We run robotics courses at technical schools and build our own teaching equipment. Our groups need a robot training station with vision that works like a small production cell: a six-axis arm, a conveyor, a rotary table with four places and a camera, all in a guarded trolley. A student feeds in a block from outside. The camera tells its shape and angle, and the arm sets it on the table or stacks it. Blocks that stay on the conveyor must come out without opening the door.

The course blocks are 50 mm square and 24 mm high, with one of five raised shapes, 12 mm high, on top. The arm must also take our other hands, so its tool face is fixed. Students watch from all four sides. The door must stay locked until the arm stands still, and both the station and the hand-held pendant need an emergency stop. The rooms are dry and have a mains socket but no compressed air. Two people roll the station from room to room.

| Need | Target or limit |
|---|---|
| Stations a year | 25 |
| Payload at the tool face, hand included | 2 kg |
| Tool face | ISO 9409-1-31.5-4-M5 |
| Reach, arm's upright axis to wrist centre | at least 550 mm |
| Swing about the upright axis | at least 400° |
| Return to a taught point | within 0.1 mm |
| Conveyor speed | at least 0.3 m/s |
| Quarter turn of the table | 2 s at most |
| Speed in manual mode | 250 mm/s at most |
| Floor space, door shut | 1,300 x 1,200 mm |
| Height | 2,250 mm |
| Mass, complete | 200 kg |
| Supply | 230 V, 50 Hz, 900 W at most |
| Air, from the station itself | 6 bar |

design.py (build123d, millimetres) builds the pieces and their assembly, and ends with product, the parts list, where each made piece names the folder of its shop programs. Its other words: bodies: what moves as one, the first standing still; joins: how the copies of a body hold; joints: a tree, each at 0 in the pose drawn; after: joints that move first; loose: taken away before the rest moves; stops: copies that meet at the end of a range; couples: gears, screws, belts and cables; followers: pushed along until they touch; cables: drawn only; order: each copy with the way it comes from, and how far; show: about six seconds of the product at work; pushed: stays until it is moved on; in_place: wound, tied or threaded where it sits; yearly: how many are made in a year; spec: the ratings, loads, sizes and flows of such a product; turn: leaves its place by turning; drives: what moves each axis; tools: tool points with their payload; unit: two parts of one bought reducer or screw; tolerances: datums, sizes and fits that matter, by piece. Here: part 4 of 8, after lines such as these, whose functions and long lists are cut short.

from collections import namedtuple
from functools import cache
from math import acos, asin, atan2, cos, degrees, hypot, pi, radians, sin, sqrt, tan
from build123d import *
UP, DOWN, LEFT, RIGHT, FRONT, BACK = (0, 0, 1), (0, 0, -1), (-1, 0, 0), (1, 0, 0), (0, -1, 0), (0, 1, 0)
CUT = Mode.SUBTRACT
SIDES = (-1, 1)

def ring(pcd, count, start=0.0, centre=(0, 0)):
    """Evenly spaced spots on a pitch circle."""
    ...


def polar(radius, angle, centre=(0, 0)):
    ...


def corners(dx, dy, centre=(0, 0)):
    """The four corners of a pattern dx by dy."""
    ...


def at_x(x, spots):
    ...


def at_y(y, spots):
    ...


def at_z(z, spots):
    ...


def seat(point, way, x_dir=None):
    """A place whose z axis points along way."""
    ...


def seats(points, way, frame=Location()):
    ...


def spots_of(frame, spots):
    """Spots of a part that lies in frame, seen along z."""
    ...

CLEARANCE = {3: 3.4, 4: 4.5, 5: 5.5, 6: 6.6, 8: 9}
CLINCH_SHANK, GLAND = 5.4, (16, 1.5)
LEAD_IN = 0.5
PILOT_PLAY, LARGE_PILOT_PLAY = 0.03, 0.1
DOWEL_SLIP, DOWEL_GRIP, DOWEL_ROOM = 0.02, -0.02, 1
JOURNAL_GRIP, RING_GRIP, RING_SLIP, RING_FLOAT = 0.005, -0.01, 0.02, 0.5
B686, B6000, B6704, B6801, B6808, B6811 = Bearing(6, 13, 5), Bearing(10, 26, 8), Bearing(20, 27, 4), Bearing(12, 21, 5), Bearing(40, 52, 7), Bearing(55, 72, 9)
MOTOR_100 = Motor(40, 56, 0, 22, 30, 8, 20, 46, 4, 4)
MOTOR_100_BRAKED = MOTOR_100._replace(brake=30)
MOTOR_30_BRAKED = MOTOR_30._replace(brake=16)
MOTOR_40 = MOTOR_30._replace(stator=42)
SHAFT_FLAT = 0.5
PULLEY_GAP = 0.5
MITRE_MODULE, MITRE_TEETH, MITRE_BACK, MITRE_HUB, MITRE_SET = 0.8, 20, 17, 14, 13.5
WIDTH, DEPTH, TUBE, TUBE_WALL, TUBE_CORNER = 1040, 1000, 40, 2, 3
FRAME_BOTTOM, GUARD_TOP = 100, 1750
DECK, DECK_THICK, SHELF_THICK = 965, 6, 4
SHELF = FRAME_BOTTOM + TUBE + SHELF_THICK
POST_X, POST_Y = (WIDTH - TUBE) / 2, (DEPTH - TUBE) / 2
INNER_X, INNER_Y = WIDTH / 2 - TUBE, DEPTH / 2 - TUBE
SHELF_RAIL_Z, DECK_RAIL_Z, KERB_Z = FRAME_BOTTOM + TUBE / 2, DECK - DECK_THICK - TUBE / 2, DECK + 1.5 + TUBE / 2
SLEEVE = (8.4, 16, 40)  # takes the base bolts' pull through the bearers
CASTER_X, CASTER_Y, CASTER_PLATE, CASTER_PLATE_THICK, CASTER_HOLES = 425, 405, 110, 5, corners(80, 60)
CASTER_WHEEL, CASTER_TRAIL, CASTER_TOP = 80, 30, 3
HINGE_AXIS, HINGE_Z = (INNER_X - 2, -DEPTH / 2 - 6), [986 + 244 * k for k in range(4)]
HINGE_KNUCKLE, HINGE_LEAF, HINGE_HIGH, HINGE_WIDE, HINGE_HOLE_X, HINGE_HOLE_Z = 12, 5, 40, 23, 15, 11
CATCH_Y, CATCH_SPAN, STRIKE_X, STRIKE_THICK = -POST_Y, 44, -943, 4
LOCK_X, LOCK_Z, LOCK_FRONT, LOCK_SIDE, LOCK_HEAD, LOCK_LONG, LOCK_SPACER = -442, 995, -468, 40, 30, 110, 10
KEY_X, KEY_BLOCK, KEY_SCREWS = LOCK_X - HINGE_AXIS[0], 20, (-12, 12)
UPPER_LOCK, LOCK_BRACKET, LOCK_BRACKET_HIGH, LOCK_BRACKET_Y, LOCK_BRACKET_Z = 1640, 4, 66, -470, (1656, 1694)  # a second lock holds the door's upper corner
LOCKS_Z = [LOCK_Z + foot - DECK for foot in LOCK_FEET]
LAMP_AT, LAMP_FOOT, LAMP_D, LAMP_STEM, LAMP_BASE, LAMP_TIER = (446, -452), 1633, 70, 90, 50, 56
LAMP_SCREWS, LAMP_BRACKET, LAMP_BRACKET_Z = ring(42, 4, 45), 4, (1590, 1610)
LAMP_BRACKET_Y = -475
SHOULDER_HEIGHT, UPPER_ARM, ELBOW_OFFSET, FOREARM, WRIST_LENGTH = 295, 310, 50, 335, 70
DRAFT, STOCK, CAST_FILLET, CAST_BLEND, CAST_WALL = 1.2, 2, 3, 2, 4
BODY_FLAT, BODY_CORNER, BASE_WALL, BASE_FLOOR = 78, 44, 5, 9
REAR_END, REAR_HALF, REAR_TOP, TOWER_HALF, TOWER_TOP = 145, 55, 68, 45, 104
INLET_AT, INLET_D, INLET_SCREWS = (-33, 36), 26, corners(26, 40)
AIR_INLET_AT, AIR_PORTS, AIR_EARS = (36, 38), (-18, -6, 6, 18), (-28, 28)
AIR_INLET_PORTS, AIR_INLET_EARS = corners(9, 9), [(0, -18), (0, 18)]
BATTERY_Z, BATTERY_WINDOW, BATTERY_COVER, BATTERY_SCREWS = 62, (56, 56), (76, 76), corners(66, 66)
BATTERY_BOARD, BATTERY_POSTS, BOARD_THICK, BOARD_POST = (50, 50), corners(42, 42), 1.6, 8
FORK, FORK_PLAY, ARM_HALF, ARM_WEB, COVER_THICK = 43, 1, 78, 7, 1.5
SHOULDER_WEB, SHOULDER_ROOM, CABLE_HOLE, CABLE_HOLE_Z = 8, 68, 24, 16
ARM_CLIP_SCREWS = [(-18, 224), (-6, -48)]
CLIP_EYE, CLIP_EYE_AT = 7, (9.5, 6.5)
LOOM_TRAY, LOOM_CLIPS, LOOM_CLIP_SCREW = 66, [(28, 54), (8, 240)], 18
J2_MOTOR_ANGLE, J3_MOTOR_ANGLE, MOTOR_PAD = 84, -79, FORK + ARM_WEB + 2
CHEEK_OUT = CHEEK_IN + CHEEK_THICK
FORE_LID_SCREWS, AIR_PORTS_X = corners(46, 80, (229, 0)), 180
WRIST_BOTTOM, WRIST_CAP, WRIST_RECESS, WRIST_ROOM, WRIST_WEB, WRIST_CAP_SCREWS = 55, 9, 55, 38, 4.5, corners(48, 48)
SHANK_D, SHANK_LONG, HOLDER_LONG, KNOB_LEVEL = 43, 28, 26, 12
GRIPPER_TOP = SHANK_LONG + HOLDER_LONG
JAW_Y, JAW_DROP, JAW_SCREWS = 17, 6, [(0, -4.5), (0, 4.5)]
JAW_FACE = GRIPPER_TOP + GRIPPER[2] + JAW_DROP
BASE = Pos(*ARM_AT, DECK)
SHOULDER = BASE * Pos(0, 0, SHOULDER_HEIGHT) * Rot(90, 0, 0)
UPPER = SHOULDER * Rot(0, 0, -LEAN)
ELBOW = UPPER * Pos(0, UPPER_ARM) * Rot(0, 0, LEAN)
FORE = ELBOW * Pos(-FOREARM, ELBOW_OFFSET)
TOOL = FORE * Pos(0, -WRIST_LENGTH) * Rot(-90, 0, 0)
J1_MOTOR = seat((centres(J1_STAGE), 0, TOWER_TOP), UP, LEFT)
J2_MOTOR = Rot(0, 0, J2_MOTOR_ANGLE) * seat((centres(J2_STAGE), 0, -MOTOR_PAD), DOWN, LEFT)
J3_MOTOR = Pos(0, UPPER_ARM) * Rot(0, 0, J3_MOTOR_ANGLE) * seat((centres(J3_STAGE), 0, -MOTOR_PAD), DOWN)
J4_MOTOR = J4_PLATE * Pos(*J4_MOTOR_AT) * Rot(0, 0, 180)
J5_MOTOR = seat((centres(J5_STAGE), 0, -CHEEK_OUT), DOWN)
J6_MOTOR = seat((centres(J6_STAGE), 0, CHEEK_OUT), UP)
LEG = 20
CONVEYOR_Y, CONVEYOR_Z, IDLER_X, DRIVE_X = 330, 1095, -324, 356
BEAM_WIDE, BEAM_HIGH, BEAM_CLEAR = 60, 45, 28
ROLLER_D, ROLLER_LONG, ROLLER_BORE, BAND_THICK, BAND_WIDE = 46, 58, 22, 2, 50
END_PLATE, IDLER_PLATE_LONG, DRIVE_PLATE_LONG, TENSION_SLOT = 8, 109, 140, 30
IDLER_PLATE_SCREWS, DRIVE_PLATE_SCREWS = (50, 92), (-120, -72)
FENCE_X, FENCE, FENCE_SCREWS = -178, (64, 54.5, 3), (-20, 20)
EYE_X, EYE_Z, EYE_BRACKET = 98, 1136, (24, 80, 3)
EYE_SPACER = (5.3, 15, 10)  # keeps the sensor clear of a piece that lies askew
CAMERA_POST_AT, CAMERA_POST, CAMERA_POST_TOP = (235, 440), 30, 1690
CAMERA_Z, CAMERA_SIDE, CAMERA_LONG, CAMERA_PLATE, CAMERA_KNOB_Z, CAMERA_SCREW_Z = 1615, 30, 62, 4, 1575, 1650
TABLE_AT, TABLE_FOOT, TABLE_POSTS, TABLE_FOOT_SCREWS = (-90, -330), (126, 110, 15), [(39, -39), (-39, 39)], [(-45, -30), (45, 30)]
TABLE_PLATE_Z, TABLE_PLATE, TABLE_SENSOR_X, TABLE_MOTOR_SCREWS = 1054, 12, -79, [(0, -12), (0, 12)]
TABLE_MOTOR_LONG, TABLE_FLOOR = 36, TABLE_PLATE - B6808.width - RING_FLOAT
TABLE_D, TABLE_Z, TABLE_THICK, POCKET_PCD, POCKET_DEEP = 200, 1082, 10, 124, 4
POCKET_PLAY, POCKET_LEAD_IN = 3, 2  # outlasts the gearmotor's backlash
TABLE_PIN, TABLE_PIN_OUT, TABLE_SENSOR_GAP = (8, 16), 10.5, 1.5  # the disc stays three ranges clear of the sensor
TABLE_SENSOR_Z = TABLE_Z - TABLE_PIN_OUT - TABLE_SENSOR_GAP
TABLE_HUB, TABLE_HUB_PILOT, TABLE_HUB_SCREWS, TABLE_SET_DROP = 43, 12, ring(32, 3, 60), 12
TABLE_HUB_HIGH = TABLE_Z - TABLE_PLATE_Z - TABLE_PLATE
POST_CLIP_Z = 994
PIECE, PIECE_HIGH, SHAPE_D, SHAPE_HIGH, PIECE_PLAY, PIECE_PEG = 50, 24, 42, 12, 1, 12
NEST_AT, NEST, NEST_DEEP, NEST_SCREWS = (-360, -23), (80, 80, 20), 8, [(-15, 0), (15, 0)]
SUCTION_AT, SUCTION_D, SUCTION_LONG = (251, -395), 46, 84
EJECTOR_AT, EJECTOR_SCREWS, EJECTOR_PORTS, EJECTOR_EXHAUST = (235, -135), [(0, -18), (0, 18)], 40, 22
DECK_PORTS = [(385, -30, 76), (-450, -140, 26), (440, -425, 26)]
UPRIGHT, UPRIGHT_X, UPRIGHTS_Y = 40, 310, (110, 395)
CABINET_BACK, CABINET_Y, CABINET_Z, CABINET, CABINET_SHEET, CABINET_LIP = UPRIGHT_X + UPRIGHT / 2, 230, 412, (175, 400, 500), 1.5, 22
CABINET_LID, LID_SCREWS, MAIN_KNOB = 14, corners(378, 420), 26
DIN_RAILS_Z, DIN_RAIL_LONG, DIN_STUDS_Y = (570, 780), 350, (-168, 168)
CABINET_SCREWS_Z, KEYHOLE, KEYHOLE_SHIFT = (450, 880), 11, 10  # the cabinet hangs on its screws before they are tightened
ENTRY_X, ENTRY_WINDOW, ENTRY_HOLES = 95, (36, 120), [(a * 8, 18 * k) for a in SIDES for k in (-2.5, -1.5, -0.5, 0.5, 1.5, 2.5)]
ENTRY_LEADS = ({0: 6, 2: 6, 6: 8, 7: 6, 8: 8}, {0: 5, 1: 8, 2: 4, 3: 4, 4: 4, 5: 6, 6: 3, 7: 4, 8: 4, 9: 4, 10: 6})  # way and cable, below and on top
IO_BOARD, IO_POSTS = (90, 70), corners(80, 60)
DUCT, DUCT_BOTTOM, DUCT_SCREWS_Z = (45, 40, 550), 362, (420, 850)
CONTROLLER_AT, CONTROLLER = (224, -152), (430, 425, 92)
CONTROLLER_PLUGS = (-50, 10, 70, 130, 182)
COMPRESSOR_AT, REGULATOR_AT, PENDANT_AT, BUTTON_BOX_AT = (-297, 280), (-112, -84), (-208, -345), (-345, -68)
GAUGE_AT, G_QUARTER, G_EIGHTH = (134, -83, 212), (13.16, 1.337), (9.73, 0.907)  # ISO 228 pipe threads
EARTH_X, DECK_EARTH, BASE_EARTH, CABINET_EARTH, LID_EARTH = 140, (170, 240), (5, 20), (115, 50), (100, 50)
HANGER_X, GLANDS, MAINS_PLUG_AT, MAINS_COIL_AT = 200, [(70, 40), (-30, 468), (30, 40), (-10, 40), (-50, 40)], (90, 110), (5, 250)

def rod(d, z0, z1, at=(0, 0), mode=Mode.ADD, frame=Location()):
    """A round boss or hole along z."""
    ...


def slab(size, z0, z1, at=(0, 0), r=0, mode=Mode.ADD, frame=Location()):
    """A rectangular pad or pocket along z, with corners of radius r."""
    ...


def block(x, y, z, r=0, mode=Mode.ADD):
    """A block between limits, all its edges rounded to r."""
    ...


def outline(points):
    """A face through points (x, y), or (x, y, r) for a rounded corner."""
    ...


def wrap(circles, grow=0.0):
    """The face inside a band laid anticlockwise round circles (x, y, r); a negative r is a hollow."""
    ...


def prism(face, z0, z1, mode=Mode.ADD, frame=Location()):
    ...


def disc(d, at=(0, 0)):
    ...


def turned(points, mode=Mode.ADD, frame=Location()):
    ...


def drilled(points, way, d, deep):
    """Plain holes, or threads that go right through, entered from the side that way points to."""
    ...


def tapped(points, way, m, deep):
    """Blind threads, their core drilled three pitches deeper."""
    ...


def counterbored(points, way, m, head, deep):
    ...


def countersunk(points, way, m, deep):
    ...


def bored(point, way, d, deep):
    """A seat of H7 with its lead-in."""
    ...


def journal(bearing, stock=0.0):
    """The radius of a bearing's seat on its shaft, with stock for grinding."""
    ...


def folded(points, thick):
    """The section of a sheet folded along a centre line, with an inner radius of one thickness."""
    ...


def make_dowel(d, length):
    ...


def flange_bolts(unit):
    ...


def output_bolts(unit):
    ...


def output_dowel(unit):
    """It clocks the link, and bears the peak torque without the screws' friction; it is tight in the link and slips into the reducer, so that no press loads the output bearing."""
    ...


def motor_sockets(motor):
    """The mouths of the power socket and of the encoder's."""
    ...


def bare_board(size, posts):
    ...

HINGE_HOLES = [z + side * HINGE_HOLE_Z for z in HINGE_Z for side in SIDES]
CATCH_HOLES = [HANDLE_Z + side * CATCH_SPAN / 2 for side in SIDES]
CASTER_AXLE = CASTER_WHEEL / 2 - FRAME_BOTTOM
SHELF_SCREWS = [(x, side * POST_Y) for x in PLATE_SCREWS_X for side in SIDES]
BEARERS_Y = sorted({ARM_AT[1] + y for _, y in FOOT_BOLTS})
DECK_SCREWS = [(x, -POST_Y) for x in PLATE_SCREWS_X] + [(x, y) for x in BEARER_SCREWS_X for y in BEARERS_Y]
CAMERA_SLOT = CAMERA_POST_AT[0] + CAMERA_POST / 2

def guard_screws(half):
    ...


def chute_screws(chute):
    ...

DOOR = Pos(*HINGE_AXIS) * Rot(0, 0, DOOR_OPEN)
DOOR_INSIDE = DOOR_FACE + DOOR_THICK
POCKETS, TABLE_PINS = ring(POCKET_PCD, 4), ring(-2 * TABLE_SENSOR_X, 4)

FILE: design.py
@cache
def make_table_hub():
    """The disc lies on it at z = 0; it runs in a bearing of its own, so that the gearmotor's shaft only turns it"""
    pilot, r, end = (TABLE_HUB_PILOT - PILOT_PLAY) / 2, journal(B6808), RING_FLOAT - TABLE_HUB_HIGH - B6808.width
    with BuildPart() as hub:
        turned([(3.01, end), (r - LEAD_IN, end), (r, end + LEAD_IN), (r, -TABLE_HUB_HIGH), (TABLE_HUB / 2, -TABLE_HUB_HIGH), (TABLE_HUB / 2, 0), (pilot, 0), (pilot, 5 - LEAD_IN), (pilot - LEAD_IN, 5), (3.01, 5)])
        tapped(at_z(0, TABLE_HUB_SCREWS), UP, 4, 8)
        drilled([(TABLE_HUB / 2, 0, -TABLE_SET_DROP)], RIGHT, 4, TABLE_HUB / 2)
    return hub.part


@cache
def make_table_disc():
    with BuildPart() as table:
        rod(TABLE_D, 0, TABLE_THICK)
        for spot in POCKETS:
            slab((PIECE + POCKET_PLAY,) * 2, TABLE_THICK - POCKET_DEEP, TABLE_THICK, spot, 4.5, CUT)
        chamfer([edge for mouth in table.faces().sort_by(Axis.Z)[-1].inner_wires() for edge in mouth.edges()], POCKET_LEAD_IN)
        bored((0, 0, 0), DOWN, TABLE_HUB_PILOT, TABLE_THICK)
        countersunk(at_z(TABLE_THICK, TABLE_HUB_SCREWS), UP, 4, TABLE_THICK)
        drilled(at_z(TABLE_THICK, TABLE_PINS), UP, TABLE_PIN[0] + DOWEL_GRIP, TABLE_THICK)
    return table.part


@cache
def make_workpiece():
    """Its hollow underside stacks on any of the shapes."""
    with BuildPart() as piece:
        slab((PIECE, PIECE), 0, PIECE_HIGH, r=5)
        rod(SHAPE_D + 2, 0, SHAPE_HIGH + 1, mode=CUT)
        chamfer(piece.faces().sort_by(Axis.Z)[0].inner_wires()[0].edges(), 1)
        slab((PIECE_PEG + 0.5,) * 2, PIECE_HIGH - 5, PIECE_HIGH, r=2, mode=CUT)
    return piece.part


def shape(face):
    with BuildPart() as token:
        prism(face, 0, SHAPE_HIGH)
        slab((PIECE_PEG, PIECE_PEG), -4, 0, r=2)
    return token.part


@cache
def make_circle_shape():
    return shape(disc(SHAPE_D))


@cache
def make_square_shape():
    return shape(outline([(*spot, 3) for spot in ring(SHAPE_D + 2, 4, 45)]))


@cache
def make_triangle_shape():
    return shape(outline([(*spot, 3) for spot in ring(SHAPE_D + 6, 3, 90)]))


@cache
def make_star_shape():
    return shape(outline([(*polar(SHAPE_D / 2 + 2 if k % 2 else SHAPE_D / 3.4, 54 + 36 * k), 2) for k in range(10)]))

@cache
def make_cross_shape():
    arm = [(SHAPE_D / 2 - 1, -8), (SHAPE_D / 2 - 1, 8), (8, 8)]
    return shape(outline([(*spot, 2) for k in range(4) for spot in spots_of(Rot(0, 0, 90 * k), arm)]))


@cache
def make_nest():
    long, wide, high = NEST
    with BuildPart() as nest:
        slab((long, wide), 0, high, r=4)
        slab((PIECE + PIECE_PLAY,) * 2, high - NEST_DEEP, high, r=4.5, mode=CUT)
        chamfer(nest.faces().sort_by(Axis.Z)[-1].inner_wires()[0].edges(), 2)
        counterbored(at_z(high - NEST_DEEP, NEST_SCREWS), UP, 4, 5, high)
    return nest.part


@cache
def make_ejector():
    """A 24 V valve with a vacuum ejector: air comes in at +x, draws on the port at -x and leaves by the silencer under it; the nozzle is left off"""
    with BuildPart() as part:
        slab((24, 46), 0, 4, r=2)
        block((-9, 9), (-12, 12), (4, 56), 1.5)
        rod(10, -22, 22, (0, EJECTOR_PORTS), frame=Plane.YZ.location)
        rod(12, -30, 0, (0, EJECTOR_EXHAUST), frame=Plane.YZ.location)
        rod(4, -22, 22, (0, EJECTOR_PORTS), CUT, Plane.YZ.location)
        rod(6, 10, 22, (0, EJECTOR_PORTS), CUT, Plane.YZ.location)
        rod(5, EJECTOR_EXHAUST, EJECTOR_PORTS + 3, mode=CUT)
        rod(6, -30, 4, (0, EJECTOR_EXHAUST), CUT, Plane.YZ.location)
        drilled(at_z(4, EJECTOR_SCREWS), UP, CLEARANCE[4], 4)
    return part.part


# ================================================================ cabinet

# The cabinet's frame has its origin at the middle of its back, at the bottom.
CABINET_AT = Pos(CABINET_BACK, CABINET_Y, CABINET_Z)
CABINET_SCREWS = [(y - CABINET_Y, z - CABINET_Z) for z in CABINET_SCREWS_Z for y in UPRIGHTS_Y]
DIN_STUDS = [(y, z - CABINET_Z) for z in DIN_RAILS_Z for y in DIN_STUDS_Y]
LID_SPOTS = spots_of(Pos(0, CABINET[2] / 2), LID_SCREWS)


@cache
def make_cabinet_body():
    (deep, wide, high), t = CABINET, CABINET_SHEET
    half = [(deep - t / 2, wide / 2 - CABINET_LIP), (deep - t / 2, (wide - t) / 2), (t / 2, (wide - t) / 2)]
    with BuildPart() as body:
        prism(folded(half + [(x, -y) for x, y in half[::-1]], t), t, high - t)
        for y, z in CABINET_SCREWS:
            prism(wrap([(y - KEYHOLE_SHIFT, z, CLEARANCE[5] / 2), (y, z, CLEARANCE[5] / 2)]), 0, t, CUT, Plane.YZ.location)
            drilled([(0, y - KEYHOLE_SHIFT, z)], LEFT, KEYHOLE, t)
        drilled(at_x(0, [CABINET_EARTH]), LEFT, CLEARANCE[5], t)
        drilled(at_x(0, DIN_STUDS), LEFT, 4, t)
        drilled(at_x(0, GLANDS), LEFT, GLAND[0] + 0.5, t)
        drilled(at_x(deep, LID_SPOTS), RIGHT, CLINCH_SHANK, t)
    return body.part


@cache
def make_cabinet_end():
    with BuildPart() as end:
        slab(CABINET[:2], 0, CABINET_SHEET, (CABINET[0] / 2, 0), 3)
        slab(ENTRY_WINDOW, 0, CABINET_SHEET, (ENTRY_X, 0), 4, CUT)
    return end.part


@cache
def make_cabinet_lid():
    """A shallow channel whose legs reach back to the body."""
    (_, wide, high), t = CABINET, CABINET_SHEET
    with BuildPart() as lid:
        prism(folded([(-CABINET_LID, (wide + t) / 2 + 2), (t / 2, (wide + t) / 2 + 2), (t / 2, -(wide + t) / 2 - 2), (-CABINET_LID, -(wide + t) / 2 - 2)], t), 0, high)
        drilled(at_x(t, LID_SPOTS), RIGHT, CLEARANCE[4] + 1, t)
        drilled(at_x(t, [LID_EARTH]), RIGHT, 4, t)
        drilled([(t, ISOLATOR.y - CABINET_Y, DIN_RAILS_Z[ISOLATOR.rail] - CABINET_Z)], RIGHT, MAIN_KNOB + 2, t)
    return lid.part


@cache
def make_cable_entry(end):
    """Each way grips its cable and is drawn stretched round it; the spare ways are blind."""
    wide, long = ENTRY_WINDOW
    with BuildPart() as entry:
        slab((wide + 8, long + 8), CABINET_SHEET, CABINET_SHEET + 3, r=6)
        slab((wide, long), 0, CABINET_SHEET, r=4)
        slab((wide + 2, long + 2), -2, 0, r=5)
        for way, d in ENTRY_LEADS[end].items():
            drilled([(*ENTRY_HOLES[way], CABINET_SHEET + 3)], UP, d, 8)
    return entry.part


@cache
def make_din_rail():
    """EN 60715, 35 x 7.5; it lies along y and stands out along x."""
    half = [(0, 13.5), (6.5, 13.5), (6.5, 17.5), (7.5, 17.5), (7.5, 12.5), (1, 12.5)]
    with BuildPart() as part:
        prism(outline(half + [(x, -z) for x, z in half[::-1]]), -DIN_RAIL_LONG / 2, DIN_RAIL_LONG / 2, frame=Plane.XZ.location)
        drilled([(1, y, 0) for y in DIN_STUDS_Y], RIGHT, CLEARANCE[4], 1)
    return part.part


# Devices on the rails: rail, middle along it, width, height and depth
Device = namedtuple("Device", "rail y wide high deep")
ISOLATOR, BREAKER, MAINS_FILTER, CONTACTOR = Device(1, 90, 35, 82, 70), Device(1, 127, 35, 86, 72), Device(1, 167, 40, 90, 64), Device(1, 212, 45, 78, 86)
POWER_SUPPLY, SAFETY_RELAY, DOOR_RELAY = Device(1, 265, 55, 120, 110), Device(1, 318, 45, 100, 114), Device(1, 365, 45, 100, 114)
BELT_DRIVE, NETWORK_SWITCH, EARTH_BAR = Device(0, 92, 40, 160, 135), Device(0, 130, 30, 110, 80), Device(0, 181, 66, 52, 44)
TERMINALS, BOARD_CARRIER = Device(0, 250, 66, 52, 44), Device(0, 338, 96, 76, 16)
RAIL_X = CABINET_BACK + CABINET_SHEET


def device_place(device):
    return Pos(RAIL_X, device.y, DIN_RAILS_Z[device.rail])


@cache
def make_device(device):
    """A housing that hooks behind the rail's lips, with a row of terminals above and below its front."""
    y, half = (-device.wide / 2, device.wide / 2), device.high / 2
    with BuildPart() as part:
        block((4, 0.7 * device.deep if device is not BOARD_CARRIER else device.deep), y, (-half, half))
        block((3, 7.5), y, (-15, 15), mode=CUT)
        block((6.5, 7.5), y, (-17.5, 17.5), mode=CUT)
        if device is BOARD_CARRIER:
            drilled(at_x(device.deep, IO_POSTS), RIGHT, 3, 7)
        else:
            block((0.6 * device.deep, device.deep), y, (14 - half, half - 14))
            if device is ISOLATOR:
                block((device.deep, CABINET[0]), (-3, 3), (-3, 3))
                rod(MAIN_KNOB, CABINET[0] - 8, CABINET[0] + 4, frame=Plane.YZ.location)
                block((CABINET[0], CABINET[0] + 14), (-3, 3), (-11, 11))
            drilled([(0.7 * device.deep, k * 8, side * (half - 7)) for side in SIDES for k in range(-int(device.wide / 20), int(device.wide / 20) + 1)], RIGHT, 4, 4)
    return part.part


@cache
def make_interface_board():
    return bare_board(IO_BOARD, IO_POSTS)


@cache
def make_board_post(stud):
    """A hexagon spacer, tapped at the top, and either tapped below too or with a stud."""
    with BuildPart() as part:
        with BuildSketch():
            RegularPolygon(2.75, 6, major_radius=False)
        extrude(amount=BOARD_POST)
        rod(3, 2 if stud else 0, BOARD_POST, mode=CUT)
        if stud:
            rod(3, -5, 0)
    return part.part


@cache
def make_duct():
    """Wiring duct on the upright; x runs away from it."""
    deep, wide, long = DUCT
    with BuildPart() as duct:
        slab((deep, wide), 0, long, (deep / 2, 0), 2)
        slab((deep - 4, wide - 4), 0, long, (deep / 2, 0), 1, CUT)
        for z in DUCT_SCREWS_Z:
            drilled([(0, 0, z - DUCT_BOTTOM)], LEFT, CLEARANCE[5], 2)
            drilled([(deep, 0, z - DUCT_BOTTOM)], RIGHT, 14, 2)
    return duct.part


# ================================================================ units on the shelf

@cache
def make_controller():
    long, wide, high = CONTROLLER
    with BuildPart() as box:
        block((-long / 2, long / 2), (-wide / 2, wide / 2), (8, 8 + high), 2)
        for spot in corners(long - 70, wide - 70):
            rod(26, 0, 8, spot)
        for spot in corners(long - 90, wide - 24):
            rod(8, 8 + high, 10 + high, spot)
        block((-long / 2, long / 2), (-wide / 2 + 110, -wide / 2 + 111.5), (7 + high, 8 + high), mode=CUT)
        block((long / 2 - 14, long / 2 - 13), (-wide / 2, 1 - wide / 2), (8, 8 + high), mode=CUT)
        for spot in corners(long - 14, high - 30, (0, 8 + high / 2)):
            rod(6, wide / 2, wide / 2 + 2, spot, frame=Plane.XZ.location)
        for k in range(9):
            block((long / 2 - 3, long / 2), (-190 + 12 * k, -184 + 12 * k), (24, 84), mode=CUT)
    return box.part


@cache
def make_controller_plug(wide, high, long):
    with BuildPart() as plug:
        slab((wide, high), 0, long, r=4)
        rod(min(wide, high) - 6, long, long + 10)
    return plug.part


@cache
def make_mains_plug():
    """CEE 7/7; its pins point down."""
    with BuildPart() as plug:
        turned([(0, 0), (18.5, 0), (18.5, 24), (12, 40), (7, 46), (6, 62), (0, 62)])
        for side in SIDES:
            rod(4.8, -19, 0, (0, side * 9.5))
        block((18, 20), (-20, 20), (0, 30), mode=CUT)
    return plug.part


@cache
def make_compressor():
    """A 9 litre tank with the sealed pump on its saddle; the shelf is at z = 0."""
    with BuildPart() as part:
        turned([(0, 36), (110, 42, 200), (165, 62, 36), (165, 152, 36), (110, 170, 200), (0, 176)])
        for spot in corners(250, 120):
            turned([(0, 0), (13, 0), (9, 34), (6, 34), (6, 70), (0, 70)], frame=Pos(*spot))
        turned([(160, 103), (167, 104), (167, 110), (160, 111)])
        turned([(0, 14), (4, 14), (4, 22), (8, 22), (8, 44), (0, 44)], frame=Pos(0, -60))
        turned([(0, 160), (7, 160), (7, 214), (10, 214), (10, 244), (4, 250), (0, 250)], frame=Pos(-98, -38))
        block((-76, 76), (-112, 100), (160, 184), 4)
        pump = Solid.extrude(Pos(0, 0, 180) * wrap([(0, -24, 78), (0, 24, 78)]), (0, 0, 200))
        add(pump.fillet(42, pump.faces().filter_by(Axis.Z).edges()))
        prism(wrap([(0, -24, 87), (0, 24, 87)]), 312, 326)
        block((-42, 42), (-122, -80), (250, 312), 6)
        block((-34, 34), (-108, -70), (184, 250), 6)
        for spot in corners(48, 40, (0, 220)):
            rod(9, 100, 111, spot, frame=Plane.XZ.location)
        for z in (282, 224):
            rod(30, 0, 130 if z > 250 else 116, (8 if z > 250 else 0, z), frame=Plane.XZ.location)
        prism(folded([(40, 370), (40, 458), (-70, 458)], 12), -9, 9, frame=Plane.YZ.location * Pos(0, 0, 8))
        rod(26, -20, 75, (8, 458), frame=Plane.XZ.location)
        block((104, 192), (-112, -52), (268, 334), 7)
        rod(14, 150, 270, (134, -76))
        block((125, 143), (-83, -67), (203, 221))
        rod(24, 140, 166, REGULATOR_AT)
        drilled([(*REGULATOR_AT, 166)], UP, G_QUARTER[0], 12)
        drilled([GAUGE_AT], FRONT, G_EIGHTH[0], 9)
        rod(14, 70, 136, (-76, 230), frame=Plane.YZ.location)
        turned([(0, 0), (8, 0), (8, 36), (18, 40), (18, 78, 4), (0, 78)], frame=Pos(84, 0, 322) * Rot(0, 28, 0))
    return part.part


@cache
def make_compressor_fittings():
    with BuildPart() as part:
        turned([(0, -9), (G_QUARTER[0] / 2, -9), (G_QUARTER[0] / 2, 0), (8, 0), (8, 30), (15, 34), (15, 76), (21, 76), (21, 132), (16, 140), (16, 166, 3), (0, 166)], frame=Pos(*REGULATOR_AT, 166))
        rod(12, -146, -112, (REGULATOR_AT[1], 268), frame=Plane.YZ.location)
        rod(44, 104, 124, (REGULATOR_AT[0], 266), frame=Plane.XZ.location)
        rod(10, 90, 105, (REGULATOR_AT[0], 266), frame=Plane.XZ.location)
    return part.part


@cache
def make_gauge():
    with BuildPart() as gauge:
        turned([(0, -7), (G_EIGHTH[0] / 2, -7), (G_EIGHTH[0] / 2, 0), (6.5, 0), (6.5, 14), (22, 14), (22, 32), (19, 32), (19, 30), (0, 30)])
    return gauge.part


PENDANT_TILT, PENDANT_FACE = 9, 78


def pendant_face():
    return Pos(0, 0, PENDANT_FACE) * Rot(PENDANT_TILT, 0, 0)


@cache
def make_pendant():
    with BuildPart() as pendant:
        turned([(0, 0), (126, 0, 22), (126, -48, 22), (0, -48)], frame=pendant_face())
        block((-70, 70), (60, 134), (PENDANT_FACE - 24, PENDANT_FACE + 8), 14)
        for x in (-60, 60):
            block((x - 14, x + 14), (-70, 76), (0, 50), 8)
        turned([(125, -25), (127, -25), (127, -23.5), (125, -23.5)], CUT, pendant_face())
        slab((136, 104), -2, 1, (0, 4), 3, CUT, pendant_face())
        for spot in [(side * 88, y) for side in SIDES for y in (-30, -6, 18, 42)] + [(x, -72) for x in (-48, -24, 0, 24, 48)]:
            slab((17, 14), -1, 1.5, spot, 3, frame=pendant_face())
        rod(30, -1, 7, (0, 84), frame=pendant_face())
        rod(18, 0, 40, frame=seat((60, -92, 36), (0.8, -0.6, 0), UP))
    return pendant.part


@cache
def make_pendant_screen():
    with BuildPart() as screen:
        slab((135.8, 103.8), -2, -0.5, (0, 4), 3, frame=pendant_face())
    return screen.part


BUTTON_BOX, BUTTON_PITCH = (240, 76, 66), 43


@cache
def make_button_box(lid):
    long, wide, high = BUTTON_BOX
    with BuildPart() as box:
        slab((long, wide), 26 if lid else 0, high if lid else 26, r=12)
        if lid:
            fillet(box.faces().sort_by(Axis.Z)[-1].edges(), 6)
    return box.part


@cache
def make_button(selector=False):
    """A 22 mm control."""
    with BuildPart() as button:
        turned([(0, 0), (14.5, 0), (14.5, 9), (11.5, 9), (11.5, 12, 2), (0, 12)])
        if selector:
            block((-3.5, 3.5), (-13, 13), (9, 24), 1.5)
    return button.part


@cache
def make_stop_collar():
    with BuildPart() as collar:
        rod(31, 0, 14)
    return collar.part


@cache
def make_stop_button():
    with BuildPart() as button:
        turned([(0, 14), (12, 14), (12, 24), (20, 26), (20, 36, 4), (0, 40)])
    return button.part


# ================================================================ places

CONVEYOR = Pos(0, CONVEYOR_Y, CONVEYOR_Z)
IDLER, DRIVE = CONVEYOR * seat((IDLER_X, 0, 0), BACK), CONVEYOR * seat((DRIVE_X, 0, 0), BACK)
BELT_MOTOR = DRIVE * Pos(0, 0, BEAM_WIDE / 2 + END_PLATE)
EYE = CONVEYOR * seat((EYE_X, BEAM_WIDE / 2 + EYE_SPACER[2], 0), BACK, LEFT)
EYE_AXIS = EYE * Pos(0, EYE_Z - CONVEYOR_Z)
FENCES = [CONVEYOR * seat((FENCE_X, side * BEAM_WIDE / 2, 0), (0, side, 0), (-side, 0, 0)) for side in SIDES]
TABLE = Pos(*TABLE_AT)
POST_CLIP = TABLE * seat((TABLE_POSTS[1][0], TABLE_POSTS[1][1] - LEG / 2, POST_CLIP_Z), FRONT, UP)
CAMERA = Pos(CAMERA_POST_AT[0], CONVEYOR_Y, CAMERA_Z)
CAMERA_FOOT_AT = seat((CAMERA_SLOT, CAMERA_POST_AT[1], DECK), FRONT)
LAMP = Pos(*LAMP_AT, LAMP_FOOT)
LAMP_TIERS = [LAMP * Pos(0, 0, LAMP_STEM + LAMP_BASE + k * LAMP_TIER) for k in range(5)]
CASTERS = [Pos(x, y, FRAME_BOTTOM) for x, y in corners(2 * CASTER_X, 2 * CASTER_Y)]
CASTER_AXLES = [caster * seat((CASTER_TRAIL, 0, CASTER_AXLE), BACK) for caster in CASTERS]
POSTS = corners(2 * POST_X, 2 * POST_Y)
KEYS = seats([(KEY_X, DOOR_INSIDE, z) for z in LOCKS_Z], BACK, DOOR)
SUCTION = Pos(*SUCTION_AT, DECK)
CUP = SUCTION * Pos(0, 0, SUCTION_LONG)
BATTERY = BASE * seat((0, BODY_FLAT + STOCK, BATTERY_Z), BACK)
INLET = BASE * seat((REAR_END, *INLET_AT), RIGHT)
AIR_INLET = BASE * seat((REAR_END, *AIR_INLET_AT), RIGHT)
AIR_OUTLET = FORE * Pos(AIR_PORTS_X, 0, CHEEK_OUT)
MITRE = FORE * Rot(0, 0, 180 / MITRE_TEETH)
J6_MITRE = FORE * seat((0, 0, 0), FRONT)
WRIST_CAP_AT = FORE * seat((0, -WRIST_BOTTOM, 0), BACK)
HOLDER = TOOL * Pos(0, 0, -SHANK_LONG)
JAWS = [TOOL * Rot(0, 0, turn) * Pos(0, JAW_Y, -JAW_FACE) for turn in (0, 180)]
CLIPS = [UPPER * Pos(*spot, ARM_HALF + COVER_THICK) * Rot(0, 0, turn) for spot, turn in zip(ARM_CLIP_SCREWS, (-95, -10))]
IO_CARRIER = device_place(BOARD_CARRIER) * seat((BOARD_CARRIER.deep, 0, 0), RIGHT)
CABINET_ENDS = [CABINET_AT, CABINET_AT * Pos(0, 0, CABINET[2]) * Rot(180, 0, 0)]
CONTROLLER_ON = Pos(*CONTROLLER_AT, SHELF)
COMPRESSOR = Pos(*COMPRESSOR_AT, SHELF)
MAINS_PLUG = seat((*MAINS_PLUG_AT, SHELF + 18), RIGHT, DOWN)
UNDER_BEARERS = DECK_RAIL_Z - TUBE / 2
HANGERS = [seat((-HANGER_X, BEARERS_Y[0], UNDER_BEARERS), DOWN, BACK), seat((HANGER_X, BEARERS_Y[1], UNDER_BEARERS), DOWN)]
EARTH_POINTS = FRAME_EARTH, DECK_EARTH_AT, ARM_EARTH, LID_EARTH_AT = [
    seat((EARTH_X, BEARERS_Y[1], UNDER_BEARERS), DOWN), seat((*DECK_EARTH, DECK - DECK_THICK), DOWN), BASE * seat((REAR_END, *BASE_EARTH), RIGHT), CABINET_AT * seat((CABINET[0], *LID_EARTH), LEFT)]
EARTH_LUG, EARTH_WASHER = 0.8, 0.5
MAINS_GLAND, BUTTON_GLAND, CONTROLLER_GLAND, COMPRESSOR_GLAND, BELT_GLAND = GLANDS_AT = seats(at_x(0, GLANDS), LEFT, CABINET_AT)
LOOM_CLIPS_AT = [UPPER * Pos(*spot, FORK + ARM_WEB) for spot in LOOM_CLIPS]
CABINET_STUD = CABINET_AT * seat((CABINET_SHEET, *CABINET_EARTH), RIGHT)
PENDANT = Pos(*PENDANT_AT, SHELF) * Rot(0, 0, -8)
BUTTONS = Pos(*BUTTON_BOX_AT, SHELF) * Rot(0, 0, 3)
BUTTON_ROW = [BUTTONS * Pos(BUTTON_PITCH * (k - 2), 0, BUTTON_BOX[2]) for k in range(5)]
STOP_BUTTONS = [BUTTON_ROW[0], PENDANT * pendant_face() * Pos(62, 76)]
ON_TABLE = [TABLE * Pos(*POCKETS[k], TABLE_Z + TABLE_THICK - POCKET_DEEP) for k in (3, 0, 1)]
WORKPIECES = [Pos(FENCE_X + 8, CONVEYOR_Y, CONVEYOR_Z + ROLLER_D / 2 + BAND_THICK), Pos(*NEST_AT, DECK + NEST[2] - NEST_DEEP), *ON_TABLE]


def on(frame, z, spots, way=UP):
    """Screw seats at height z of a frame."""
    return seats(at_z(z, spots), way, frame)


def flange_screws(frame, unit):
    return on(frame, -unit.thick, flange_bolts(unit), DOWN)


def output_screws(frame, unit, grip):
    return on(frame, -unit.length - grip, output_bolts(unit), DOWN)


def dowelled(frame, unit):
    return on(frame, -unit.length - unit.dowel[1] / 2, output_dowel(unit))[0] * make_dowel(*unit.dowel)


def motor_screws(frame, motor):
    return on(frame, motor.plate, ring(motor.pcd, 4, 45))


def on_motor(frame, motor):
    return frame * Pos(0, 0, motor.plate + PULLEY_GAP)


def set_screw(frame, bore, z, length=4):
    """Its tip bears on the shaft's flat."""
    return frame * seat((bore / 2 - SHAFT_FLAT + length, 0, z), RIGHT)


def beam_slots(xs, side, out=0):
    return seats([(x, side * (BEAM_WIDE / 2 + out), 0) for x in xs], (0, side, 0), CONVEYOR)


def guard_seats(out):
    sides = [seat((side * (WIDTH / 2 + out), *spot), (side, 0, 0)) for side in SIDES for spot in guard_screws(INNER_Y)]
    return sides + seats(at_y(DEPTH / 2 + out, guard_screws(INNER_X)), BACK)


def chute_seats(chute, out, way):
    return seats(at_x(chute.side * (WIDTH / 2 + out), chute_screws(chute)), (chute.side * way, 0, 0))


def rivet_nut_seats():
    """For shelf, deck, hangers and earth, then hinges, lamp, catch and upper lock."""
    plates = seats(at_z(SHELF - SHELF_THICK, SHELF_SCREWS) + at_z(DECK - DECK_THICK, DECK_SCREWS), UP)
    hinges = seats([(HINGE_AXIS[0] + HINGE_HOLE_X, -DEPTH / 2, z) for z in HINGE_HOLES], FRONT)
    lamp, catch = seats([(INNER_X, LAMP_BRACKET_Y, z) for z in LAMP_BRACKET_Z], LEFT), seats([(-INNER_X, CATCH_Y, z) for z in CATCH_HOLES], RIGHT)
    bracket = seats([(-INNER_X, LOCK_BRACKET_Y, z) for z in LOCK_BRACKET_Z], RIGHT)
    return [*plates, *HANGERS, FRAME_EARTH, *hinges, *lamp, *catch, *bracket]


BOLT_END = -DECK_THICK - TUBE_WALL - SLEEVE[2]
END_PLATE_SCREWS_X = [IDLER_X + x for x in IDLER_PLATE_SCREWS] + [DRIVE_X + x for x in DRIVE_PLATE_SCREWS]
FENCE_SCREWS_X = [FENCE_X + x for x in FENCE_SCREWS]

# ================================================================ cables

def run(body, frame, *points):
    """Corners of a cable's way on one body."""
    return [(body, (frame * Pos(*point)).position) for point in points]


def lying(*points):
    return run("frame", Location(), *points)


def coil(centre, radii, heights, start, turn):
    """A flat spiral, from start through turn degrees."""
    steps = round(abs(turn) / 45)
    mix = lambda ends, k: ends[0] + (ends[1] - ends[0]) * k / steps
    return lying(*[(*polar(mix(radii, k) / cos(pi / 8), start + turn * k / steps, centre), mix(heights, k)) for k in range(steps + 1)])


def cable(d, finish, way, radius=None):
    """Straight runs, with a bend of that radius at each corner, or the largest that fits."""
    points = [point for _, point in way]
    legs = [b - a for a, b in zip(points, points[1:])]
    taken = [0, *[(radius or 5 * d) * tan(radians(a.get_angle(b)) / 2) for a, b in zip(legs, legs[1:])], 0]
    through = [[way[0][0], points[0], legs[0].normalized()]]
    for k, leg in enumerate(legs):
        early, late = taken[k] / leg.length, 1 - taken[k + 1] / leg.length
        for share in (early, late) if late - early > 0.15 else (early / (early + 1 - late),):
            if (points[k] + leg * share - through[-1][1]).length > 1:
                through.append([way[k + (share > 0.5)][0], points[k] + leg * share, leg.normalized()])
    if (points[-1] - through[-1][1]).length > 0.01:
        through.append([way[-1][0], points[-1], legs[-1].normalized()])
    return {"d": d, "finish": finish, "through": through}


# The loom's middle runs up through J1, out along J2, up the cable side of the upper arm, in along J3 and forward through J4
# Its leads are loose and greased, so that they slide on each other. A loop on the base's floor winds up with J1, and one round J2 swings with the upper arm.
LOOM_RADIUS = 20
LOOM = (run("frame", BASE, (50, 24, 24), (-46, 24, 24), (-46, -44, 28), (0, -44, 40), (0, 0, 44))
        + run("shoulder", SHOULDER, (0, -104, 0), (0, -62, CABLE_HOLE_Z), (0, -4, CABLE_HOLE_Z))
        + run("upper arm", UPPER, *at_z(LOOM_TRAY, [(-7, 4), (-7, -34), (33, -34), (28, 30), (28, 62), (8, 130), (8, 250), (0, UPPER_ARM + 2)]))
        + run("elbow", ELBOW, (0, 2, 15), (33, 29, 13), (26, ELBOW_OFFSET, 0))
        + run("forearm", FORE, (235, 0, 0)))
TO_ARM_MOTORS, TO_J4, TO_HAND = 12, 17, 19


def loom(across, last):
    """The corners of one lead, which lies across from the loom's middle, as far as its corner last."""
    points = [point for _, point in LOOM]
    legs = [(b - a).normalized() for a, b in zip(points, points[1:])]
    at = points[0] + Vector(0, *across)
    laid = [(LOOM[0][0], at)]
    for (body, corner), into, out in zip(LOOM[1:last + 1], legs, legs[1:] + legs[-1:]):
        at = at + into * ((corner - at).dot(into + out) / into.dot(into + out))
        laid.append((body, at))
    return laid


def from_socket(across):
    y, z = INLET_AT[0] + across[0], INLET_AT[1] + across[1]
    return run("frame", BASE, (REAR_END - 7, y, z), (75, y, z))


def to_motor(body, frame, motor, encoder, *before):
    """Into a motor's socket, by corners that are counted from its mouth."""
    return run(body, frame * Pos(*motor_sockets(motor)[encoder]), *before, (0, 0, 0))


def motor_lead(d, across, last, tail):
    return cable(d, "black rubber", from_socket(across) + loom(across, last) + tail, LOOM_RADIUS)


def drop(frame, motor, encoder, side):
    """From the tray down to a motor in the upper arm."""
    tray = -LOOM_TRAY - MOTOR_PAD - motor_sockets(motor)[encoder][2]
    return to_motor("upper arm", UPPER * frame, motor, encoder, (15, side, tray), (15, side, 0))


def air_line(across, inlet, outlet):
    y, z = AIR_INLET_AT[0] + inlet[0], AIR_INLET_AT[1] + inlet[1]
    ends = run("forearm", FORE, (215, outlet, 14), (AIR_PORTS_X, outlet, 14), (AIR_PORTS_X, outlet, CHEEK_OUT))
    return cable(4, "#2a6fd0 plastic", run("frame", BASE, (REAR_END, y, z), (75, y, z)) + loom(across, TO_HAND) + ends, LOOM_RADIUS)


BATTERY_PLUG = (0, -17)
ARM_CABLES = [
    *[cable(d, "black rubber", from_socket(across)[:1] + to_motor("frame", BASE * J1_MOTOR, MOTOR_100, encoder, (24, 33 - across[0], INLET_AT[1] + across[1] - TOWER_TOP - motor_sockets(MOTOR_100)[encoder][2]), (24, 0, 0)))
      for d, encoder, across in ((4, 0, (2, 2)), (3, 1, (2, -2)))],
    motor_lead(4, (7.6, 2.6), TO_ARM_MOTORS, drop(J2_MOTOR, MOTOR_100_BRAKED, 0, 2)),
    motor_lead(3, (-4.6, -4.6), TO_ARM_MOTORS, drop(J2_MOTOR, MOTOR_100_BRAKED, 1, -3)),
    motor_lead(4, (-7.6, -2.6), TO_ARM_MOTORS, drop(J3_MOTOR, MOTOR_100_BRAKED, 0, 2)),
    motor_lead(3, (4.6, -4.6), TO_ARM_MOTORS, drop(J3_MOTOR, MOTOR_100_BRAKED, 1, -3)),
    motor_lead(3, (-4.6, 4.6), TO_J4, to_motor("elbow", ELBOW * J4_MOTOR, MOTOR_40, 0, (18, 24, -22), (18, 0, 0))),
    motor_lead(3, (4.6, 4.6), TO_J4, to_motor("elbow", ELBOW * J4_MOTOR, MOTOR_40, 1, (13, 22, -12), (13, 0, 0))),
    motor_lead(3, (0, -4.9), TO_HAND, run("forearm", FORE, (200, -22, -12), (132, -22, -12)) + to_motor("forearm", FORE * J5_MOTOR, MOTOR_30_BRAKED, 0, (16, 0, 0))),
    motor_lead(3, (4.9, 0), TO_HAND, run("forearm", FORE, (200, -27, -12), (124, -27, -12)) + to_motor("forearm", FORE * J5_MOTOR, MOTOR_30_BRAKED, 1, (19, 0, 0))),
    motor_lead(3, (0, 4.9), TO_HAND, to_motor("forearm", FORE * J6_MOTOR, MOTOR_30_BRAKED, 0, (30, 0, 0))),
    motor_lead(3, (-4.9, 0), TO_HAND, to_motor("forearm", FORE * J6_MOTOR, MOTOR_30_BRAKED, 1, (30, 0, 0))),
    *[air_line(across, inlet, outlet) for across, inlet, outlet in zip(corners(4, 4), AIR_INLET_PORTS, AIR_PORTS)],
    cable(3, "red rubber", from_socket((-2, 2)) + run("frame", BATTERY * seat((0, 0, -BOARD_POST), DOWN), (-40, 10, 110), (35, 15, 105), (35, -5, 55), (*BATTERY_PLUG, 40), (*BATTERY_PLUG, BOARD_THICK))),
]

# Keyed plugs on the interface board
IO_PLUGS = {"supply": (-24, 27), "controller": (12, 26), "lamp": (-22, -27), "gripper": (0, -27), "table": (18, -27), "valve": (30, -18), "table sensor": (34, 4), "belt sensor": (-34, 4), "buttons": (33, 16)}
WIRE_PLANE, UNDER_RAILS, OVER_CABINET, ON_DECK, ON_SHELF = RAIL_X + 152, 898, 938, DECK + 3, SHELF + 5


def terminal(device, way, side):
    return (device_place(device) * Pos(0.7 * device.deep, 8 * way, side * (device.high / 2 - 7))).position


def board_plug(name):
    return (IO_CARRIER * Pos(*IO_PLUGS[name], BOARD_POST + BOARD_THICK)).position


def link(d, finish, start, end):
    """A wire between two terminals of the cabinet."""
    return cable(d, finish, lying(start, (WIRE_PLANE, start.Y, start.Z), (WIRE_PLANE, end.Y, end.Z), end))


def entry_way(end, hole, inside):
    """A point on the axis of one way of the lower or the upper entry plate."""
    x, y, z = (CABINET_ENDS[end] * Pos(ENTRY_X, 0) * Pos(*ENTRY_HOLES[hole], inside)).position
    return Vector(x, y, z)


def entry(end, hole, target):
    """Straight through an entry plate, and to a terminal."""
    x, y, z = entry_way(end, hole, 50)
    outside = [(UPRIGHT_X - 70, y, OVER_CABINET), (x, y, OVER_CABINET)] if end else [entry_way(end, hole, -50)]
    return lying(*outside, *(entry_way(end, hole, inside) for inside in (-3, 6, 30)), (WIRE_PLANE, (y + target.Y) / 2, z + (-20 if end else 20)), (WIRE_PLANE, target.Y, target.Z), target)


def gland(place, target):
    """In through a gland in the cabinet's back, and to a terminal."""
    outside = place * Pos(0, 0, 25)
    return run("frame", outside, (0, 0, 45), (0, 0, 0)) + lying((WIRE_PLANE, *tuple(place.position)[1:]), (WIRE_PLANE, target.Y, target.Z), target)


def core(finish, place, target):
    """One core, or pair, that leaves its cable behind a gland."""
    return link(3, finish, (place * Pos(0, 5.6, -8)).position, target)


def port(index, radius, angle, above=30):
    """Down through one of the deck's grommets."""
    x, y = polar(radius, angle, DECK_PORTS[index][:2])
    return lying((x, y, DECK + above), (x, y, UNDER_RAILS))


def to_top(lane, target):
    """Under the bearers and into the top of the cabinet."""
    x = 228 - 9 * lane
    return lying((x, -5, UNDER_RAILS), (x, 150, UNDER_RAILS)) + entry(1, lane, target)


def down_duct(lane):
    x, y = UPRIGHT_X - UPRIGHT / 2 - 36 + 10 * lane, UPRIGHTS_Y[0]
    return lying((x, -5, UNDER_RAILS - 8), (x, 72, UNDER_RAILS - 8), (x, 72, OVER_CABINET), (x, y + 8, OVER_CABINET), (x, y + 8, DUCT_BOTTOM - 50))

def by_duct(lane, target):
    """Down the wiring duct and into the bottom of the cabinet."""
    return down_duct(lane) + lying((UPRIGHT_X + 10 * lane, 200 + 18 * lane, DUCT_BOTTOM - 60)) + entry(0, lane, target)


def from_controller(plug, reach):
    return run("frame", CONTROLLER_ON * seat((CONTROLLER[0] / 2, CONTROLLER_PLUGS[plug], 62), RIGHT), (0, 0, 40), (0, 0, 40 + reach))


def through_clip(clip):
    return run("upper arm", clip, *[(x, *CLIP_EYE_AT) for x in (-26, -7, 7, 26)])


CAMERA_GROOVE = CAMERA_POST_AT[1] + CAMERA_POST / 2 - 5.5
BLACK, PALE, GREY, BLUE, EARTH = "black rubber", "#d6d2c4 rubber", "#8e939b rubber", "blue rubber", "#9fbf2a plastic"
STATION_CABLES = [
    # machine cable
    cable(20, "#26272a rubber", run("frame", INLET, (0, 0, 80), (0, 0, 104)) + lying((386, -30, 1001), (386, -30, 870), (332, -30, 693), (253, -30, 531), (126, -30, 409), (-20, -60, 310), (-10, 20, 278), (150, 30, 257))
          + coil((130, -190), (190, 185), (257, 257), 45, -180) + coil((130, -200), (170, 160), (262, 280), -180, -315) + coil((125, -205), (160, 150), (284, 300), -180, -135)
          + lying((345, -210, 280), (260, -400, 262), (80, -450, 235), (-50, -440, 235), (-75, -300, 262), (-50, -130, 262), (-150, -110, 215), (-150, -215, 194))
          + run("frame", CONTROLLER_ON * seat((-CONTROLLER[0] / 2, -150, 50), LEFT), (0, 0, 70), (0, 0, 36)), 150),
    # pendant
    cable(10, "#d8202c rubber", run("frame", PENDANT * seat((60, -92, 36), (0.8, -0.6, 0), UP), (0, 0, 40), (0, 0, 70)) + lying((-40, -440, 152), (-10, -310, 149), (-50, -170, 149), (-200, -135, 149))
          + coil(PENDANT_AT, (172, 140), (149, 149), 135, 315) + coil(PENDANT_AT, (134, 122), (158, 168), 135, 585)
          + lying((-120, -150, 200), (-89, -113, 275), (16, -117, 325), (128, -144, 325), (300, -235, 318), (545, -290, 265), (545, -202, 206)) + from_controller(0, 30)[::-1], 120),
    # gripper: 650 mm hang between the hand and the first guide, which are never more than 575 apart; it slides in both guides, and draws on 700 mm more that lie on the deck
    cable(5, PALE, run("flange", TOOL * Pos(23, -27, -GRIPPER_TOP - 17), (0, 0, 0), (0, -16, 0)) + run("flange", Location(), (-193, -125, 1449), (-139, -230, 1398))
          + run("upper arm", Location(), (-83, -300, 1360), (-49, -300, 1408), (-37, -235, 1478), (8, -160, 1545), (70, -120, 1558))
          + through_clip(CLIPS[0]) + run("upper arm", Location(), (46, -118, 1422), (-17, -118, 1342), (-44, -118, 1274), (-20, -117, 1228)) + through_clip(CLIPS[1])
          + lying((110, -122, 1199), (270, -140, 1196), (345, -150, 1176), (392, -140, 1120), (396, -110, 1030), (353, -100, 976), (290, -200, ON_DECK), (266, -315, ON_DECK), (345, -362, ON_DECK),
                  (430, -325, ON_DECK), (446, -225, ON_DECK), (412, -120, 985)) + port(0, 25, -100) + to_top(0, board_plug("gripper")), 60),
    # signal tower
    cable(8, BLACK, run("frame", LAMP, (0, 0, LAMP_STEM), (0, 0, -60)) + lying((440, -452, 1433), (412, -445, 1252), (369, -440, 1118), (340, -430, 1036), (362, -400, 980), (410, -360, 975), (452, -380, 1005))
          + port(2, 0, 0, 40) + lying((400, -380, UNDER_RAILS + 10), (250, -130, UNDER_RAILS + 10)) + to_top(1, board_plug("lamp")), 60),
    # camera
    cable(6, "#2c4a56 rubber", run("frame", CAMERA, (0, 0, CAMERA_LONG + 44), (0, 0, CAMERA_LONG + 84)) + lying((280, 385, 1764), (296, 450, 1690), (262, 482, 1630), (CAMERA_POST_AT[0], 474, 1585), (CAMERA_POST_AT[0], CAMERA_GROOVE, 1545), (CAMERA_POST_AT[0], CAMERA_GROOVE, 1100),
          (CAMERA_POST_AT[0], 474, 1060), (275, 470, 1025), (300, 400, ON_DECK), (370, 120, ON_DECK), (378, 50, 995)) + port(0, 25, 100) + by_duct(0, terminal(NETWORK_SWITCH, -1, -1)), 40),
    # belt motor and its encoder
    *[cable(6, BLACK, run("frame", BELT_MOTOR, (x, 20, 28), (x, 70, 28)) + lying((250 + 12 * lane, 380, ON_DECK), (380 + 9 * lane, 120, ON_DECK), (385 + 9 * lane, 45, 995)) + port(0, 25, 100 - 22 * lane) + tail, 40)
      for lane, x, tail in ((1, -70, down_duct(1) + lying((235, 175, 320)) + gland(BELT_GLAND, terminal(BELT_DRIVE, -1, -1))), (2, -112, by_duct(2, terminal(BELT_DRIVE, 1, -1))))],
    # belt sensor
    cable(4, BLACK, run("frame", EYE_AXIS, (0, 0, 51.5), (0, 0, 70)) + lying((170, 435, 1130), (190, 425, ON_DECK), (250, 390, ON_DECK), (340, 110, ON_DECK), (360, 40, 995)) + port(0, 25, 125) + to_top(2, board_plug("belt sensor")), 30),
    # table motor, table sensor and interlock
    cable(4, GREY, run("frame", TABLE, (0, 0, TABLE_PLATE_Z - TABLE_MOTOR_LONG), (0, 0, 995), (0, 70, 985), (-60, 105, ON_DECK)) + lying((-310, -140, ON_DECK), (-400, -105, ON_DECK), (-432, -120, 995)) + port(1, 5, 60) + to_top(3, terminal(CONTACTOR, 2, 1)), 30),
    cable(4, GREY, run("frame", TABLE, (TABLE_SENSOR_X, 0, TABLE_SENSOR_Z - 56), (TABLE_SENSOR_X, 0, ON_DECK), (TABLE_SENSOR_X - 10, 80, ON_DECK)) + lying((-310, -150, ON_DECK), (-400, -120, ON_DECK), (-428, -136, 995)) + port(1, 5, -60) + to_top(4, board_plug("table sensor")), 30),
    cable(6, GREY, lying((LOCK_X, LOCK_FRONT + LOCK_LONG + 14, LOCK_Z), (LOCK_X, -280, LOCK_Z), (-455, -220, LOCK_Z)) + port(1, 6.5, 210) + to_top(5, terminal(DOOR_RELAY, -1, 1)), 30),
    # upper interlock
    cable(6, GREY, lying((LOCK_X, LOCK_FRONT + LOCK_LONG + 14, LOCKS_Z[1]), (LOCK_X, -290, LOCKS_Z[1]), (-497, -220, 1640), (-497, -137, 1560), (-497, -137, 1040)) + port(1, 6.5, 150)
          + lying((183, -5, UNDER_RAILS + 10), (183, 150, UNDER_RAILS + 10)) + entry(1, 10, terminal(DOOR_RELAY, 0, 1)), 30),
    # valve, its air and the suction tool's vacuum, whose hose follows the tool round the base to the far end of the belt
    cable(3, BLACK, run("frame", Pos(*EJECTOR_AT, DECK), (0, 0, 56), (0, 0, 76), (50, 20, 60)) + port(0, 25, -155) + to_top(6, board_plug("valve"))),
    cable(6, "#d4142c plastic", run("frame", COMPRESSOR, (-146, REGULATOR_AT[1], 268), (-166, REGULATOR_AT[1], 268)) + lying((-440, 150, 370), (-410, 110, 325), (-330, 85, 255), (-209, 80, 236), (-77, 90, 275), (17, 110, 378), (85, 130, 534), (155, 150, 678), (236, 160, 730), (236, 150, 840), (236, 60, 872), (350, -40, 872))
          + port(0, 25, -130, 40)[::-1] + run("frame", Pos(*EJECTOR_AT, DECK), (70, 0, EJECTOR_PORTS), (22, 0, EJECTOR_PORTS)), 80),
    cable(4, "#e6e3d8 plastic", run("frame", Pos(*EJECTOR_AT, DECK), (-22, 0, EJECTOR_PORTS), (-60, 0, EJECTOR_PORTS)) + lying((20, -150, 1005), (-40, -215, ON_DECK), (10, -300, ON_DECK), (10, -440, ON_DECK), (200, -450, ON_DECK),
          (310, -440, 1000), (325, -345, 1020), (290, -270, 1035), (350, -240, 1050), (385, -320, 1055)) + run("frame", CUP, (80, 0, 6), (14, 0, 6)), 90),
    # button box
    cable(6, BLACK, run("frame", BUTTONS, (BUTTON_BOX[0] / 2, 0, 14), (BUTTON_BOX[0] / 2 + 30, 0, 14)) + lying((-175, 10, 160), (-100, 50, 250), (-1, 75, 282), (131, 75, 250), (205, 72, 300), (230, 70, 451), (238, 66, 656), (250, 60, 822), (200, 100, 862), (190, 200, 880)) + gland(BUTTON_GLAND, terminal(SAFETY_RELAY, 1, 1)), 80),
    # controller: signals, Ethernet, safety circuits, mains
    cable(8, GREY, from_controller(1, 32) + lying((511, -60, 240), (500, 100, 260), (450, 185, 300)) + entry(0, 6, board_plug("controller")), 40),
    cable(6, BLACK, from_controller(2, 24) + lying((500, -20, 250), (440, 130, 300)) + entry(0, 7, terminal(NETWORK_SWITCH, 1, -1)), 60),
    cable(8, GREY, from_controller(4, 28) + lying((505, 130, 225), (445, 230, 290)) + entry(0, 8, terminal(SAFETY_RELAY, -1, -1)), 40),
    cable(8, BLACK, from_controller(3, 46) + lying((525, 100, 190), (420, 220, 190), (250, 265, 230), (235, 260, 380)) + gland(CONTROLLER_GLAND, terminal(TERMINALS, -3, -1)), 40),
    # compressor; the mains lead is 3 m long, and lies coiled behind the controller
    cable(7, BLACK, run("frame", COMPRESSOR, (148, -52, 300), (148, -10, 300), (90, 140, 220), (120, 175, 5)) + lying((60, 400, ON_SHELF), (190, 250, 175), (225, 222, 330)) + gland(COMPRESSOR_GLAND, terminal(TERMINALS, -2, -1)), 60),
